**Hand-over note: reusable cuvette with lid**

I visited a supplier to water laboratories and teaching laboratories. They want their own square cuvette with a lid, to hold liquid in the beam of a photometer. The same cell must also serve in fluorimeters, which read at right angles to the incoming beam. They expect to take 20,000 a year. Works cost should stay below 45 dollars, lid included.

**Fits and sizes**
- Body to the common cuvette format, 12.5 mm square and 45 mm high within 0.2 mm, for their existing racks.
- Holder pockets are 12.65 to 13 mm square and 30 mm deep. A spring pushes the cell against one wall with about 3 N.
- Beams are up to 8 mm wide and 8 mm high, centred 8.5, 15 or 20 mm above the pocket floor.
- The instrument cover closes 55 mm above that floor.
- Filling is by pipette, with tips up to 8.8 mm across.

**Measuring**
- Light path 10 mm. Any two cells may differ by no more than 0.3% in reading because of their path.
- Wavelengths 340 to 1,000 nm. An empty cell should pass at least 75%.
- Users must be able to insert it the same way round every time.

**Use**
- The sample is 3.5 mL, with at least 6 mm free above it, lid on.
- Samples are in water, ethanol or acetone. Nothing may leach out that disturbs a fluorescence reading.
- Samples run from 10 to 70 °C, acetone only to 50 °C, warmed slowly in the holder.
- Fingers pinch the cell with up to 5 N.
- The lid keeps dust out and slows evaporation. It need not seal, and a warming sample must not build pressure.
- The lid must come off a filled cell standing on the bench without lifting the cell.

**Design reasoning**

## What 0.3% means in millimetres

Absorbance is proportional to path, so 0.3% between any two cells allows each one ±0.15%, or ±0.015 mm on 10 mm. I set ±0.010 mm and keep the rest for flatness and temperature. This is the hardest demand in the brief, and it decides how the cell is built.

The other cases bear on the walls and the material:

- **Pinch:** 5 N on a wall, against the holder spring's 3 N.
- **Heat:** 10 to 70 °C, reached slowly.
- **Chemistry:** acetone, with nothing leaching into the sample.

## The room inside a 12.5 mm square

The path and the outside size leave (12.5 − 10) / 2 = 1.25 mm for each window.

Across the path the width is open. Under a flat lid, with 6 mm free and a 1.25 mm floor, the liquid may stand 37.75 mm deep. Ethanol filled at 10 °C and warmed to 70 °C swells from 3,500 to about 3,750 mm³. The width must then be at least 3,750 / (10 × 37.75) = 9.9 mm. I take 10 mm. All four walls are then 1.25 mm thick, and an 8 mm beam has 1 mm to spare on each side.

The same sum lets the floor be up to 1.5 mm thick. I keep it at 1.25 mm, so that all five plates come from one thickness of sheet. The lowest beam's edge passes 8.5 − 4 = 4.5 mm above the pocket floor, well clear of the base.

The mouth stays open to the full 10 mm for the 8.8 mm pipette tip. A neck would obstruct it.

## Which cell can hold the path

| Option | For | Against | Result |
|---|---|---|---|
| Moulded polystyrene or acrylic | Cheapest | Acetone attacks both | Out |
| Borosilicate plates, fused | Cheaper glass, clear at every wavelength asked for | A cold rinse into a hot cell can crack it | Out |
| Drawn square glass tube with a floor | Few seams | Inner faces cannot be lapped flat once the tube is closed | Out on path |
| Borosilicate plates, glued | No furnace | Acetone reaches the glue, which can leach | Out |
| Fused silica plates, fused | Inner faces finished while open; only glass is wetted; stands a cold rinse | Dear material; furnace work and two anneals | Chosen |

Fused silica also hardly expands. From 10 to 70 °C the path grows by 10 × 0.55×10⁻⁶ × 60 = 0.0003 mm.

## One width sets the light path

The windows could sit between two full-width side walls. The path would then depend on where the fixture holds them. Instead the windows are 12.5 mm wide and bear directly on the long edges of two side walls 10.00 mm wide. One lapped width is the path.

The two side walls of a cell come from the same lapped block and differ by at most 0.001 mm. Their centres are 11.25 mm apart, so across the cell the windows are parallel within 0.001 / 11.25, about 0.1 mrad.

A floor let into the tube would have to fit four faces at once. I put it under all four walls, where one flat joint closes the cell.

Fluorescence leaves through a side wall, so all four walls are polished inside and out. The underside of the base is only ground, because no beam uses it.

## Is annealed glass strong enough?

Take a strip of wall 10 mm high, spanning the 10 mm between its neighbours, at the lower thickness limit of 1.20 mm. The moment is 5 × 10 / 4 = 12.5 N·mm and the section modulus is 10 × 1.2² / 6 = 2.4 mm³. That gives 5.2 MPa, against the 7 MPa I allow for annealed glass, silica included. The pinch alone needs no toughening.

A 10 °C rinse into a 70 °C cell is harder on the glass. In borosilicate it can raise up to 64,000 × 3.3×10⁻⁶ × 60 / 0.8 = 16 MPa. Such a cell would have to cool first. Someone will forget, and cracked glass cuts. In fused silica the same rinse raises 73,000 × 0.55×10⁻⁶ × 60 / 0.83 = 2.9 MPa, so I take the dearer glass. If fingers pinch the cell with 5 N during that rinse, the strip sum gives 5.2 + 2.9 = 8.1 MPa, over the 7 MPa. It leaves out the stiffness of the fused corners, so the two loads together must be worked out on the whole square of walls before release. If they stay over 7 MPa, the instructions must have a hot cell rinsed standing in a rack, not held in the fingers.

## Edges that survive a rack

The twelve outer edges carry 0.3 mm bevels against chipping. For the pipette tip the mouth has a lead-in 0.5 mm wide at 30° to the rim, so 0.29 mm deep. Between the two, 1.25 − 0.5 − 0.3 = 0.45 mm of flat rim remains for the lid.

The lead-in is ground with a diamond cone of 1.5 mm tip radius. On the rim it runs out about 0.18 mm short of each inside corner, so it does not cut into the upright seams.

## A lid that may not grip

| Lid | What happens |
|---|---|
| Tight stopper | Sealed at 10 °C and warmed to 70 °C, the air alone gains about 0.21 bar, or 2.1 N on the 100 mm² mouth. Its grip can also lift a filled cell, which weighs only 0.09 N. |
| Loose plate with a centring boss | It vents, but a boss 1.7 mm deep leaves only about 4.5 mm over hot ethanol. |
| Loose plate with a skirt round the cell | It vents, and only its own weight holds it. It leaks if tipped. Chosen. |

The plate is 15 mm square and 3 mm thick, which gives fingers an edge to hold and stays low under the instrument cover. The skirt hangs 2 mm down. It is 13 mm square inside, 0.25 mm clear on each side of the cell, and its wall is 1 mm thick.

A 45° lead widens its foot to 14.2 mm, and the cell's bevels narrow the rim to 11.9 mm, so the lid finds the cell from (14.2 − 11.9) / 2 = 1.15 mm off centre. Above the lead are straight flats 1.4 mm deep. A 5 N pinch at the foot bends 10 mm of the skirt in by about 5 × 2³ / (3 × 500 × 0.83) = 0.03 mm, so it does not grip the cell.

Moulded polypropylene would be cheaper, but its additives can leach. PTFE avoids that and is more than twice as dense, which helps a lid held by weight. Heat widens the skirt, so cold is the tight case. From 25 to 10 °C PTFE shrinks by about 0.5%, or 0.07 mm on 13 mm. Round the largest cell, 12.61 mm, that leaves 13 − 0.07 − 12.61 = 0.32 mm of total play.

## Finish the inside first, the outside last

| Piece | A year | Material | Process | What it asks of the shape |
|---|---|---|---|---|
| Window, one marked and one plain | 40,000 | Fused silica | Diced from sheet, ground; inner face lapped and polished | Plain rectangle, stock left outside |
| Side wall | 40,000 | Fused silica | As above; long edges lapped in a block | Square, sharp joining edges |
| Base | 20,000 | Fused silica | Diced, ground; upper face polished | Flat butt joint |
| Lid | 20,000 | PTFE | Routed from sheet in one set-up, tumbled | All shapes open to the underside |

Inner faces must be finished before fusing, because no lap reaches them later. Sides, rim, bevels and lead-in are ground on the fused cell, so the plates end flush.

The front mark is a fired print in a field 9 mm wide, 37 to 42 mm up the cell. The liquid is filled to 36.25 mm, the pocket stops at 30 mm and the lid's skirt ends at 43 mm, so the mark stays visible and out of the beam.

Nothing is bought as a finished part, only glass sheet, PTFE sheet and print colour.

## Order of assembly

1. Lay the plain window down and stand a matched pair of side walls on it.
2. Lay the second window on top; fuse and anneal the tube.
3. Lap and polish the tube's foot as one plane.
4. Set the tube on the base, fuse and anneal.
5. Grind the outside and the mouth, polish the four sides, then print and fire the mark.
6. Wash, inspect, and lower the lid on.

## Check against the brief

| Target | Verdict |
|---|---|
| Body 12.5 mm square, 45 mm ± 0.2 | Met: 45 ± 0.1 mm high with base and wall both at their limits. The lid is wider: covered cells need about 15.5 mm from centre to centre, which is to be tested in a full rack |
| Enters a 12.65 mm pocket | Met, narrowly, if the thickness limits hold over the full height: 12.61 mm at most, so 0.04 mm is left. Squareness is to be tested in a gauge |
| Beams pass | Met: 10 mm clear width; even in a 13 mm pocket about 0.7 mm remains beside the beam |
| Under the 55 mm cover | Met: 48 mm with the lid on |
| 8.8 mm pipette tip | Met: 10 mm mouth |
| Two cells within 0.3% | Met if the limits hold: 0.20% from width, about 0.22% with flatness and a 60 K difference. Flatness and pairing are to be tested in production |
| 75% transmission | To be tested: four faces at 4% loss leave 0.96⁴ = 85%, before absorption in 2.5 mm of glass |
| Same way round | Met by the fired mark |
| 3.5 mL with 6 mm free | Met as filled: 35 mm deep, 8.75 mm below the lid. Met by calculation with hot ethanol: from 10 to 70 °C it rises about 2.5 mm, which leaves 45 − 1.25 − 37.5 = 6.25 mm. Acetone warmed from 10 to 50 °C rises less, about 2 mm. The ethanol figure is close, so it is to be tested with pipetted samples |
| Solvents, no leaching | Only glass and PTFE are wetted; fluorescence blank to be tested |
| 10 to 70 °C, warmed slowly | Path and lid play met; fused seams to be tested, also with a 10 °C rinse into a 70 °C cell. Rinse and pinch together are not met by the strip sum, 8.1 MPa against 7, and are to be worked out on the whole square of walls |
| 5 N pinch, 3 N spring | Walls met by calculation: 5.2 MPa, and about 5.3 MPa at the rim, where the bevel and lead-in thin the wall. Strength of the fused seams is to be tested |
| Dust and evaporation | To be tested |
| No pressure | Met dry: the 0.017 N lid lifts at 0.017 / 100 mm², about 170 Pa. With a wet film under it, to be tested |
| Lid lifts off alone | Met dry; a wet film under the lid or inside its skirt is to be tested |
| Below 45 dollars | Not costed, and silica is dearer than borosilicate. With half lost in sawing and grinding, a cell takes about 12 g, or 6 dollars at an assumed 500 dollars a kilogram. Quotes must show the total before release. One sheet thickness and an unpolished underside serve it |

Two weak spots stay open. The lid spills if the cell is tipped; the brief asks for no seal, but the buyer must still be asked whether that also holds for carrying acetone and ethanol. The tight pocket leaves little room for dirt; if the largest cell sticks in the gauge, the upper thickness limit of the walls must come down from 1.30 mm.

design.py (build123d, millimetres) builds the pieces and their assembly, and ends with product, the parts list, where each made piece names the folder of its shop programs. Its other words: bodies: what moves as one, the first standing still; joins: how the copies of a body hold; joints: a tree, each at 0 in the pose drawn; holds_by: the pair that keeps a setting, or hand, or load; loose: taken away before the rest moves; stops: copies that meet at the end of a range; order: each copy with the way it comes from, and how far; show: about six seconds of the product at work; yearly: how many are made in a year; spec: the ratings, loads, sizes and flows of such a product; fills: oil, gas, sand, potting or vacuum in a vessel, not drawn; tolerances: datums, sizes and fits that matter, by piece.

FILE: design.py
"""Macro cuvette, 10 mm, 3.5 mL: five fused glass plates and a loose PTFE lid."""

from math import radians, tan

from build123d import *


# Cell: the outside is the standard cuvette, for a cuvette holder of 12.65 to 13
PATH = 10.0  # light path; across it, the gauge core of the fusing fixture sets the same size
WALL = 1.25  # windows, side walls and base
WIDTH = PATH + 2 * WALL
HEIGHT = 45.0
WALL_HEIGHT = HEIGHT - WALL  # the walls stand on the base
BEVEL = 0.3  # on the cell's twelve outer edges, against chipping
MOUTH_LEAD, MOUTH_SLOPE = 0.5, 30  # lead-in: its width, and its angle to the rim
MOUTH_CORNER = 1.5  # tip radius of the diamond cone that grinds it, so it runs out short of the seams
MOUTH_DEPTH = MOUTH_LEAD * tan(radians(MOUTH_SLOPE))
MARK_WIDTH, MARK_FROM, MARK_TO = 9.0, 37.0, 42.0  # field of the fired print that tells the front, above liquid and beam

# Limits of the glass
PATH_TOLERANCE = 0.01  # plus or minus
SIZE_TOLERANCE = 0.05  # on what is ground after fusing, so 12.61 across at most
FLATNESS = 0.0005  # of optical faces and of faces that are wrung together
PAIRING = 0.001  # the two side walls of one cell differ in width by this at most
WEDGE = 3  # minutes of arc between the two faces of a wall, at most
POLISH_RA = 0.01  # micrometres

# Lid
LID_THICK = 3.0
LID_CORNER = 0.4
LID_BREAK = 0.1  # round the top, from tumbling
SKIRT_PLAY = 0.25  # a side, round the cell
SKIRT_INSIDE = WIDTH + 2 * SKIRT_PLAY
SKIRT_CORNER = 0.5  # left by a 1 mm cutter; the cell's bevelled corners clear it
SKIRT_WALL = 1.0
SKIRT_DEPTH = 2.0  # ends above the mark
SKIRT_LEAD = 0.6  # 45 degrees, steers the lid onto the cell
LID_WIDTH = SKIRT_INSIDE + 2 * SKIRT_WALL
LID_LIFT = 5.0

GLASS = "fused silica glass"


def ground_outside():
    """What the wheels leave of the fused cell: flush sides, bevelled edges and the mouth's lead-in."""
    with BuildPart() as cell:
        Box(WIDTH, WIDTH, HEIGHT)
        for plane, length in ((Plane.XY, WIDTH), (Plane.XZ, HEIGHT), (Plane.YZ, HEIGHT)):
            with BuildSketch(plane) as outline:
                Rectangle(WIDTH, length)
                chamfer(outline.vertices(), BEVEL)
            extrude(amount=HEIGHT, both=True, mode=Mode.INTERSECT)
        with BuildSketch(Plane.XY.offset(HEIGHT / 2)):
            RectangleRounded(PATH, PATH, MOUTH_CORNER)
        extrude(amount=-WALL, mode=Mode.SUBTRACT)
        rim = cell.faces().sort_by(Axis.Z)[-1]
        chamfer(rim.inner_wires()[0].edges(), MOUTH_LEAD, MOUTH_DEPTH, reference=rim)
    return Pos(Z=HEIGHT / 2) * cell.part


def wall_plate(width):
    """A plate that stands on the base, at the front of the cell."""
    with BuildPart() as plate:
        with BuildSketch(Plane.XZ.offset(PATH / 2)), Locations((0, WALL)):
            Rectangle(width, WALL_HEIGHT, align=(Align.CENTER, Align.MIN))
        extrude(amount=WALL)
        add(ground_outside(), mode=Mode.INTERSECT)
    return plate.part


def make_window():
    """Its ends form the cell's upright corners."""
    return wall_plate(WIDTH)


def make_side_wall():
    """Its width spaces the windows and is the light path."""
    return wall_plate(PATH)


def make_base():
    """The matt floor; its ground underside stands on the holder's floor."""
    with BuildPart() as base:
        with BuildSketch():
            Rectangle(WIDTH, WIDTH)
        extrude(amount=WALL)
        add(ground_outside(), mode=Mode.INTERSECT)
    return base.part


def make_lid():
    """z = 0 is the face that lands on the rim; the skirt hangs below it, round the cell."""
    with BuildPart() as lid:
        with BuildSketch(Plane.XY.offset(-SKIRT_DEPTH)):
            RectangleRounded(LID_WIDTH, LID_WIDTH, LID_CORNER)
        extrude(amount=SKIRT_DEPTH + LID_THICK)
        chamfer(lid.edges().group_by(Axis.Z)[-1], LID_BREAK)
        with BuildSketch():
            RectangleRounded(SKIRT_INSIDE, SKIRT_INSIDE, SKIRT_CORNER)
        extrude(amount=-SKIRT_DEPTH, mode=Mode.SUBTRACT)
        foot = lid.faces().sort_by(Axis.Z)[0]
        chamfer(foot.inner_wires()[0].edges(), SKIRT_LEAD)
    return lid.part


if __name__ == "__main__":
    window, side_wall = make_window(), make_side_wall()
    assembly = Compound(children=[
        Location() * make_base(),  # Base-1
        Location() * window,  # Marked window-1
        Rot(Z=180) * window,  # Window-1
        Rot(Z=90) * side_wall,  # Side wall-1
        Rot(Z=270) * side_wall,  # Side wall-2
        Pos(Z=HEIGHT + LID_LIFT) * make_lid(),  # Lid-1
    ])

WINDOWS = ["Marked window-1", "Window-1"]
SIDE_WALLS = ["Side wall-1", "Side wall-2"]
CELL = ["Base-1", *WINDOWS, *SIDE_WALLS]
LID_GRIP = [LID_WIDTH / 2, 0, HEIGHT + LID_LIFT + LID_THICK / 2]
CELL_GRIP = [WIDTH / 2, 0, HEIGHT - 5]  # above the liquid and the beam
LID_N, CELL_N = 0.017, 0.11  # weights of the lid and of the filled, covered cell
DRAG_N = 1.0  # of the instrument's holder: an assumed spring of 3 N at a friction of a third
CELSIUS = [5, 80]


def wall_limits(width, width_tolerance):
    """A wall's thickness, height and width, measured from its inner face, its foot and one edge."""
    y, z = -(PATH + WALL) / 2, HEIGHT / 2
    return {"datums": [[0, -PATH / 2, z], [0, y, WALL], [-width / 2, y, z]],
            "features": [{"at": [0, -WIDTH / 2, z], "place": SIZE_TOLERANCE, "ra": POLISH_RA},
                         {"at": [0, y - (MOUTH_LEAD - BEVEL) / 2, HEIGHT], "place": SIZE_TOLERANCE},
                         {"at": [width / 2, y, z], "place": width_tolerance, "ra": POLISH_RA}]}


product = {
    "name": "Macro cuvette 10 mm, 3.5 mL, with lid",
    "yearly": 20000,
    "pieces": {
        "Base": {"folder": "base", "material": GLASS, "finish": "#b9b4a8 matt"},
        "Marked window": {"folder": "marked_window", "material": GLASS, "finish": "clear"},
        "Window": {"folder": "window", "material": GLASS, "finish": "clear"},
        "Side wall": {"folder": "side_wall", "material": GLASS, "finish": "clear"},
        "Lid": {"folder": "lid", "material": "PTFE", "finish": "white plastic"},
    },
    "bodies": {"cell": CELL, "lid": ["Lid-1"]},
    # Each weld is two polished faces, wrung together and fused in the furnace with no cement
    "joins": [
        *[[w, s, "weld"] for w in WINDOWS for s in SIDE_WALLS],
        *[[wall, "Base-1", "weld"] for wall in WINDOWS + SIDE_WALLS],
    ],
    "joints": [
        # Once its skirt is clear of the cell the lid is free in the hand; the slide's upper end is no stop
        {"name": "lid", "type": "slide", "on": "cell", "moves": "lid", "at": [0, 0, HEIGHT], "axis": [0, 0, 1],
         "range": [-LID_LIFT, LID_LIFT], "loose": True, "holds_by": "posed"},
    ],
    "stops": [{"joint": "lid", "at": -LID_LIFT, "between": ["Lid-1", "Window-1"]}],  # the rim of all four walls
    "order": [
        {"group": "tube", "steps": [
            {"put": ["Window-1"]},
            {"put": SIDE_WALLS, "from": [0, -1, 0], "travel": 15},  # a pair that was lapped in one block
            {"put": ["Marked window-1"], "from": [0, -1, 0], "travel": 15},
        ]},  # fused and annealed; then its foot is lapped and polished as one plane
        {"put": ["Base-1"]},
        {"put": ["@tube"], "from": [0, 0, 1], "travel": 15},  # fused and annealed; then the outside is finished and printed
        {"put": ["Lid-1"], "from": [0, 0, 1], "travel": 10},
    ],
    "show": [
        {"move": {"lid": -LID_LIFT}, "seconds": 1.5},
        {"move": {"lid": LID_LIFT}, "seconds": 1.5},
        {"move": {"lid": -LID_LIFT}, "seconds": 2},
        {"move": {"lid": 0}, "seconds": 1},
    ],
    "fills": [{"in": "Base-1", "of": "water", "litres": 0.0035}],  # the sample in use, held by all five plates
    "tolerances": {
        "Base": {"datums": [[0, 0, 0]], "features": [{"at": [0, 0, WALL], "place": SIZE_TOLERANCE, "ra": POLISH_RA}]},
        "Marked window": wall_limits(WIDTH, SIZE_TOLERANCE),
        "Window": wall_limits(WIDTH, SIZE_TOLERANCE),
        "Side wall": wall_limits(PATH, PATH_TOLERANCE),
    },
    "spec": {
        "size": [LID_WIDTH, LID_WIDTH, HEIGHT + LID_LIFT + LID_THICK],
        "grams": 11.0,  # 7.5 empty, and 3.5 mL of water
        "mates": [["Window-1", "cuvette"]],  # the outside of the whole cell
        "wetted": [*CELL, "Lid-1"],
        "meets": ["water", "ethanol", "acetone"],
        "range_c": CELSIUS,
        "celsius": CELSIUS,
        "acts": [
            {"act": "lift lid off", "joint": "lid", "from": -LID_LIFT, "to": LID_LIFT, "grip": "Lid-1", "at": LID_GRIP,
             "hold": "Side wall-1", "by": ["weight"], "curve": [[-LID_LIFT, LID_N], [LID_LIFT, LID_N]], "source": "worked"},
            {"act": "put lid on", "joint": "lid", "from": LID_LIFT, "to": -LID_LIFT, "grip": "Lid-1", "at": LID_GRIP,
             "hold": "Side wall-1", "by": ["weight"], "curve": [[LID_LIFT, -LID_N], [-LID_LIFT, -LID_N]], "source": "worked"},
            {"act": "lift", "mate": "bench", "from": 0, "to": 50, "grip": "Side wall-1", "at": CELL_GRIP,
             "hold": "bench", "by": ["weight"], "curve": [[0, CELL_N], [50, CELL_N]], "source": "worked"},
            # In these two the bench holds the instrument, and the instrument the holder
            {"act": "cuvette into holder", "mate": "cuvette holder", "from": 0, "to": 30, "grip": "Side wall-1", "at": CELL_GRIP,
             "hold": "bench", "by": ["friction of the holder's spring"], "source": "estimated for a usual holder",
             "curve": [[0, -CELL_N], [5, -CELL_N], [8, 1.5 * DRAG_N], [10, DRAG_N - CELL_N], [30, DRAG_N - CELL_N]]},
            {"act": "cuvette from holder", "mate": "cuvette holder", "from": 30, "to": 0, "grip": "Side wall-1", "at": CELL_GRIP,
             "hold": "bench", "by": ["friction of the holder's spring"], "source": "estimated for a usual holder",
             "curve": [[30, 1.3 * DRAG_N], [29, DRAG_N + CELL_N], [10, DRAG_N + CELL_N], [5, CELL_N], [0, CELL_N]]},
        ],
    },
}
